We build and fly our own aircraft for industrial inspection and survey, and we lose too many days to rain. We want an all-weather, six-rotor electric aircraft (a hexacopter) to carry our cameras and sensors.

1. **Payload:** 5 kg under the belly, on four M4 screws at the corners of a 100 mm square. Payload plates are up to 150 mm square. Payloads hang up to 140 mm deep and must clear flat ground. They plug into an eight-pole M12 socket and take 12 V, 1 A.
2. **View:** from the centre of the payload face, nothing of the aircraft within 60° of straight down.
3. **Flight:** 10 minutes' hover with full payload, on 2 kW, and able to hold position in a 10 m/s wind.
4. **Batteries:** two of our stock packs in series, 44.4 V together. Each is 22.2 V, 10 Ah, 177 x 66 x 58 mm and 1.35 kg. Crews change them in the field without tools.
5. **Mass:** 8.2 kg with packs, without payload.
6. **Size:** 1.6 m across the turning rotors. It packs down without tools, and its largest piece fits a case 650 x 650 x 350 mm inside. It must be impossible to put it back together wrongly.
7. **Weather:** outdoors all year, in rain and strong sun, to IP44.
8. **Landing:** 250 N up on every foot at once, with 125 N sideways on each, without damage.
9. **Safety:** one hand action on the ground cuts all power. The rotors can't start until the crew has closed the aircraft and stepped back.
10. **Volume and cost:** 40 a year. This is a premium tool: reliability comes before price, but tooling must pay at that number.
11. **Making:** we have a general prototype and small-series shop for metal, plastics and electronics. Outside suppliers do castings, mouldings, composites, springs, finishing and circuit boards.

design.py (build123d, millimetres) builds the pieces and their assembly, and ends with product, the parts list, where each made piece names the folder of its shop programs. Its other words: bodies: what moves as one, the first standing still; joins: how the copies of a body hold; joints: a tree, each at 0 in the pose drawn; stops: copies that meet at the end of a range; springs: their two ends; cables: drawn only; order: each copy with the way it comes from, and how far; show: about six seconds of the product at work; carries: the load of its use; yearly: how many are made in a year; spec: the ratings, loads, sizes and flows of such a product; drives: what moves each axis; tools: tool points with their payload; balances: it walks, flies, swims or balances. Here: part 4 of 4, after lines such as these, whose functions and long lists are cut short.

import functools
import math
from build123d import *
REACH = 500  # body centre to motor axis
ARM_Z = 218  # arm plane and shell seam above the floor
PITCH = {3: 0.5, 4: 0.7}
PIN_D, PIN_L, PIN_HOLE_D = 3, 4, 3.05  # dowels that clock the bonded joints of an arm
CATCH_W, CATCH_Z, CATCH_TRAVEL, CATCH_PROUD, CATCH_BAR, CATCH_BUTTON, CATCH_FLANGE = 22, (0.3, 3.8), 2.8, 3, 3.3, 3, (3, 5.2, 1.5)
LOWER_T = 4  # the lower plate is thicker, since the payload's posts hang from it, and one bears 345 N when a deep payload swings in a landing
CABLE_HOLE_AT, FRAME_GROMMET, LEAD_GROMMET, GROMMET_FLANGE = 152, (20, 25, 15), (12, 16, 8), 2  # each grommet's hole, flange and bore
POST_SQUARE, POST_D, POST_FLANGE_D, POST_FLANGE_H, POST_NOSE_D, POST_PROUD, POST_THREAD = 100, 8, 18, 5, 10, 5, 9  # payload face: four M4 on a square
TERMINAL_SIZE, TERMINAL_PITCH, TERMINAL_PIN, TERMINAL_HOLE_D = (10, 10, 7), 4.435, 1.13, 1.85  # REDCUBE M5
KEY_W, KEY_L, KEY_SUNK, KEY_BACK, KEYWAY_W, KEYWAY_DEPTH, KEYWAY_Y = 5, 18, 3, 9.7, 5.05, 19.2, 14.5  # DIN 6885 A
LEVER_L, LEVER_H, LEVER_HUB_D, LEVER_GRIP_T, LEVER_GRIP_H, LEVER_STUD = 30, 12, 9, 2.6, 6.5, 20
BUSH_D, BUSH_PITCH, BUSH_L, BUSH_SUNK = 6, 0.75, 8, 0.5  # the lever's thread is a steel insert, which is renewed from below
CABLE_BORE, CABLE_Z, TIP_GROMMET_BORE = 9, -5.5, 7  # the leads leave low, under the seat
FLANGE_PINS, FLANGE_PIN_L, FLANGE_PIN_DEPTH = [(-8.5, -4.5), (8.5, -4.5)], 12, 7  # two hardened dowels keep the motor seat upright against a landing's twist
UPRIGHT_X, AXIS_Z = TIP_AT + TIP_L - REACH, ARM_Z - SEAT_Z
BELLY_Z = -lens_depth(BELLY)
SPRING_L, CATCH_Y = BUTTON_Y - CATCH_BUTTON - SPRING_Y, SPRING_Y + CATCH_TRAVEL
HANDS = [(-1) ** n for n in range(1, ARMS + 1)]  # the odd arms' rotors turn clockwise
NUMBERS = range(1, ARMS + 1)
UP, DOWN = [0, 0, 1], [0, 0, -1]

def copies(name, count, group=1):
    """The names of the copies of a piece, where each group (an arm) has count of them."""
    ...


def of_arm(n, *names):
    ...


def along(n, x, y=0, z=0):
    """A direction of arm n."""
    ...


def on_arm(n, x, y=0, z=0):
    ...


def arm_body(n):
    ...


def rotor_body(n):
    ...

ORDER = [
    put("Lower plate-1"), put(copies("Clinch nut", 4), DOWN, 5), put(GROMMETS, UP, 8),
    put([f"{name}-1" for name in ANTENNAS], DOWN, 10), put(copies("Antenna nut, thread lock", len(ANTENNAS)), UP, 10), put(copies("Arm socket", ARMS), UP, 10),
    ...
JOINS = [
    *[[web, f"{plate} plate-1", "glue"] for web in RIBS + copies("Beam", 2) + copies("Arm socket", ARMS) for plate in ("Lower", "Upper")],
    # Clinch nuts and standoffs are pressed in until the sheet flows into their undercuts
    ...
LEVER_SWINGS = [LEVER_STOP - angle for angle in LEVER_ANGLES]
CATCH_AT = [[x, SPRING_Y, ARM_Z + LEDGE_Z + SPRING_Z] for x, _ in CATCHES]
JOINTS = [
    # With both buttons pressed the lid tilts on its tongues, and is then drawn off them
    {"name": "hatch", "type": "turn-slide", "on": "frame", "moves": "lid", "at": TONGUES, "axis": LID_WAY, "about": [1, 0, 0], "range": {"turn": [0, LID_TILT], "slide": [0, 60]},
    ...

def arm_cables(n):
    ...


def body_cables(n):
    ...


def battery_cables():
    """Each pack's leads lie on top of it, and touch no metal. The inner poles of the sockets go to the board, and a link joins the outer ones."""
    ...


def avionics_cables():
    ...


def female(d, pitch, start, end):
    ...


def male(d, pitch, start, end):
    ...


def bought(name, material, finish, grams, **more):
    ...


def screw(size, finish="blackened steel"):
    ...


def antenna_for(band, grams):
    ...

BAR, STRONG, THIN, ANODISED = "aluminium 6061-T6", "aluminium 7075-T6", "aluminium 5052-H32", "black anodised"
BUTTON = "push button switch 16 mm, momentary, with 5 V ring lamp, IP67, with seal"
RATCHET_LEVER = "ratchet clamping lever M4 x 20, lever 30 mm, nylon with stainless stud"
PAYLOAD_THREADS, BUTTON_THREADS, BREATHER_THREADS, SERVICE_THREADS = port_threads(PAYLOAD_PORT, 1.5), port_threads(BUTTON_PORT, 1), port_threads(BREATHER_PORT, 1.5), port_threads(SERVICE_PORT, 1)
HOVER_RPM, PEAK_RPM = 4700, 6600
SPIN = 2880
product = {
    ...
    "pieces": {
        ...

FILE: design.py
        "Clamp lever": bought(RATCHET_LEVER, "stainless steel 304", "#19191c plastic", 3.7, threads=[male(4, PITCH[4], (0, 0, 0), (0, 0, -LEVER_STUD))]),
        "Lever screw": bought(RATCHET_LEVER, "stainless steel 304", "stainless steel", 0.3),
        "Thread insert": bought("slotted thread insert M4 in M6 x 0.75, 8 long, stainless, dry-lubricated inside and with a nylon patch outside", "stainless steel 303", "stainless steel", 0.9,
                                threads=[male(BUSH_D, BUSH_PITCH, (0, 0, 0), (0, 0, BUSH_L)), female(4, PITCH[4], (0, 0, 0), (0, 0, BUSH_L))]),
        "Flight controller": bought("flight controller 5 V 2.5 W with two supply inputs, gyroscopes, accelerometers and barometer, on foam tape", "ABS", "dark grey plastic", 45),
        "Satellite receiver": bought("GNSS receiver with compass and patch antenna 5 V 0.4 W, on foam tape", "ABS", "white plastic", 32),
        "Command receiver": bought("command receiver 2.4 GHz 5 V 0.5 W, on foam tape", "ABS", "blue plastic", 12),
        "Telemetry radio": bought("telemetry radio 920 MHz 5 V 1 W, on foam tape", "ABS", "grey plastic", 20),
        "Video transmitter": bought("video transmitter 5.7 GHz 12 V 3 W, on foam tape", "aluminium", "red anodised", 22),
        "Command antenna": antenna_for("2.4 GHz", 5),
        "Telemetry antenna": antenna_for("920 MHz, helical,", 6),
        "Video antenna": antenna_for("5.7 GHz", 5),
        "Antenna nut, thread lock": screw("ISO4035 M6x0.75", "stainless steel"),
        "Damper": bought("silicone damper ball 10 mm, for 6 mm holes", "silicone", "blue rubber", 1.1),
        "Battery pack": bought("lithium polymer battery 6S 22.2 V 10 Ah 25C, with balance lead, protection and thermistor", "lithium polymer", "#3b4a66 plastic", 1350),
        "Battery strap": bought("hook-and-loop battery strap 20 x 550 with buckle", "fabric", "red fabric", 10, flexible=True),

        "Pack handle": bought("self-adhesive battery lifting strap, webbing 20 x 300", "fabric", "yellow fabric", 4, flexible=True),
        "Battery socket": bought("QS8-S anti-spark panel socket 110 A, 180 A peak", "PA6", "black plastic", 22),
        "Battery plug": bought("QS8-S anti-spark plug 110 A, 180 A peak", "PA6", "black plastic", 18),
        "Board terminal": bought("REDCUBE THR board terminal 74655095, M5, 85 A, tinned brass", "brass", "tin", 4.5, threads=[female(5, 0.8, (0, 0, 0), (0, 0, TERMINAL_SIZE[2]))]),
        "Cable lug": bought("tubular cable lug 6 mm2, M5, tinned copper", "copper", "tin", 3),
        "Board outlet": bought("XT30PW-F board connector 15 A, 30 A peak, gold-plated brass pins", "PA6", "yellow plastic", 1.3),
        "Arm lead plug": bought("XT30U-M plug 15 A, 30 A peak", "PA6", "yellow plastic", 1),
        "Payload socket": bought("M12 A-coded female panel socket, 8 poles, 30 V 2 A, IP67, body M16 x 1.5, with seal", "brass", "nickel", 21, threads=PAYLOAD_THREADS[0]),
        "Payload socket nut": bought("brass locknut M16 x 1.5", "brass", "nickel", 2.8, threads=PAYLOAD_THREADS[1]),
        "Safety switch": bought(BUTTON, "aluminium", ANODISED, 8, threads=BUTTON_THREADS[0]),
        "Safety button": bought(BUTTON, "aluminium", "red anodised", 0.7),
        "Safety switch nut": bought("panel nut M16 x 1", "brass", "nickel", 2, threads=BUTTON_THREADS[1]),
        "Breather drain": bought("labyrinth breather drain M12 x 1.5, splash-proof, with seal", "PA6", "black plastic", 2, threads=BREATHER_THREADS[0]),
        "Breather nut": bought("castellated nylon locknut M12 x 1.5", "PA6", "black plastic", 0.6, threads=BREATHER_THREADS[1]),
        "Service socket": bought("USB-C panel socket, body M12 x 1, 5 V", "PA6", "black plastic", 3, threads=SERVICE_THREADS[0]),
        "Service socket nut": bought("nylon panel nut M12 x 1", "PA6", "black plastic", 0.3, threads=SERVICE_THREADS[1]),
        "Frame grommet": bought(f"rubber sleeve with one flange for a 20 mm hole, 20 x 15, {LOWER_T + GROMMET_FLANGE} long under the flange", "rubber", "black rubber", 1.9, flexible=True),
        "Lead grommet": bought(f"rubber sleeve with one flange for a 12 mm hole, 12 x 8, {LOWER_T + GROMMET_FLANGE} long under the flange", "rubber", "black rubber", 0.9, flexible=True),
        "Tip grommet": bought(f"push-in cable sleeve for a {CABLE_BORE} mm hole", "rubber EPDM", "black rubber", 0.3),
        "Arm O-ring": {"bought": "ORING 20x1.5", "material": "rubber EPDM"},
        "Arm key": bought(f"parallel key DIN6885 A {KEY_W} x {KEY_W} x {KEY_L}, stainless steel 316", "stainless steel 316", "stainless steel", 3.3),
        "Collar pin": screw("ISO2338 3x4", "stainless steel"),
        "Tube pin": screw("ISO2338 3x4", "stainless steel"),
        "Seat pin": bought(f"hardened dowel pin ISO 8734 {PIN_D} x {FLANGE_PIN_L}, stainless C1", "stainless steel 420", "stainless steel", 0.65),
        "Clinch nut": screw("CLINCH M3", "stainless steel"),
        "Board standoff": screw("STANDOFF M3x8", "stainless steel"),
        "Catch insert": {"bought": "INSERT M3x4"},
        "Frame screw, thread lock": screw("ISO7380 M3x6"),
        "Board screw, thread lock": screw("ISO7380 M3x6"),
        "Tray screw, thread lock": screw("ISO7380 M3x8"),
        "Controller screw, thread lock": screw("ISO7380 M3x6"),
        "Catch screw, thread lock": screw("ISO7380 M3x5"),
        "Lower frame screw, thread lock": screw("ISO7380 M3x10"),
        "Socket screw, thread lock": screw("ISO7380 M3x8"),
        "Pod screw, nylon patch": screw("ISO7380 M3x8"),
        "Motor screw, thread lock": screw("ISO7380 M3x12"),
        "Post screw, thread lock": screw("ISO7380 M4x10"),
        "Terminal screw, nylon patch": screw("ISO7380 M5x8", "stainless steel"),
        "Seat screw, thread lock": screw("ISO10642 M3x14"),
        "Holder set screw, thread lock": screw("ISO4026 M3x4", "stainless steel"),
        "Holder screw, nylon patch": screw("ISO4762 M3x10", "stainless steel"),
        "Pinch screw, thread lock": screw("ISO4762 M3x10", "stainless steel"),
        "Adapter screw, thread lock": screw("ISO4762 M3x12", "stainless steel"),
        "Propeller screw, thread lock": screw("ISO4762 M3x16", "stainless steel"),
        "Spinner screw, nylon patch": screw("ISO4762 M3x8"),
    },
    "bodies": {
        "frame": ["Lower plate-1"],
        "lid": ["Hatch lid-1", "Hatch gasket-1"],
        **{f"catch {n}": [f"Hatch catch-{n}"] for n in (1, 2)},
        "button": ["Safety button-1"],
        **{f"lever {n}": of_arm(n, "Clamp lever", "Lever screw") for n in NUMBERS},
        **{f"arm {n}": arm_body(n) for n in NUMBERS},
        **{f"rotor {n}": rotor_body(n) for n in NUMBERS},
    },
    "joins": JOINS,
    "joints": JOINTS,
    "stops": [*[{"joint": f"catch {n}", "at": at, "between": [f"Hatch catch-{n}", f"Catch case-{n}"]} for n in (1, 2) for at in (0, CATCH_TRAVEL)],
              *[{"joint": f"lever {n}", "at": LEVER_SWINGS[n - 1], "between": [f"Clamp lever-{n}", "Upper shell-1"]} for n in NUMBERS],
              *[{"joint": f"arm {n}", "at": 0, "between": of_arm(n, "Root sleeve", "Root collar")} for n in NUMBERS]],
    "springs": [{"copy": f"Catch spring-{n}", "from": ["frame", [x, y, z]], "to": [f"catch {n}", [x, y + SPRING_L, z]]} for n, (x, y, z) in enumerate(CATCH_AT, 1)],
    "drives": [{"joint": f"rotor {n}", "by": of_arm(n, "Motor stator", "Motor magnet ring"), "rated": 0.65, "peak": 1.2, "speed": PEAK_RPM * 6, "brake": False} for n in NUMBERS],
    # The payload is screwed to the four posts round the belly's centre; the shell bears none of it
    "tools": [{"on": "Lower shell-1", "at": [0, 0, ARM_Z + BELLY_Z - POST_PROUD], "payload_kg": 5}],
    "carries": [{"on": copies("Payload post", 4), "newtons": 49}],
    "balances": True,  # in flight, by its flight controller; on the ground it stands on six feet
    "cables": [*battery_cables(), *avionics_cables(), *[c for n in NUMBERS for c in body_cables(n) + arm_cables(n)]],
    "order": ORDER,
    "show": [{"move": {f"rotor {n}": hand * SPIN // 16 for n, hand in zip(NUMBERS, HANDS)}, "seconds": 1.5},
             {"move": {f"rotor {n}": hand * SPIN for n, hand in zip(NUMBERS, HANDS)}, "seconds": 4.5, "steady": True}],
    "spec": {"grams": 5500 + 2 * 1350,
             "volts": 44.4, "watts": 2000, "run_hours": 0.17, "ip": 44, "use": "outdoor", "rpm": HOVER_RPM, "mates": [["Payload post-1", "M4"]],
             "loads": [{"on": "Motor seat-1", "newtons": 45, "way": UP, "at": on_arm(1, REACH, 0, -AXIS_Z)},  # a rotor's peak thrust
                       {"on": "Foot-1", "newtons": 125, "way": along(1, 0, 1), "at": along(1, REACH)}]},  # a landing with drift
}
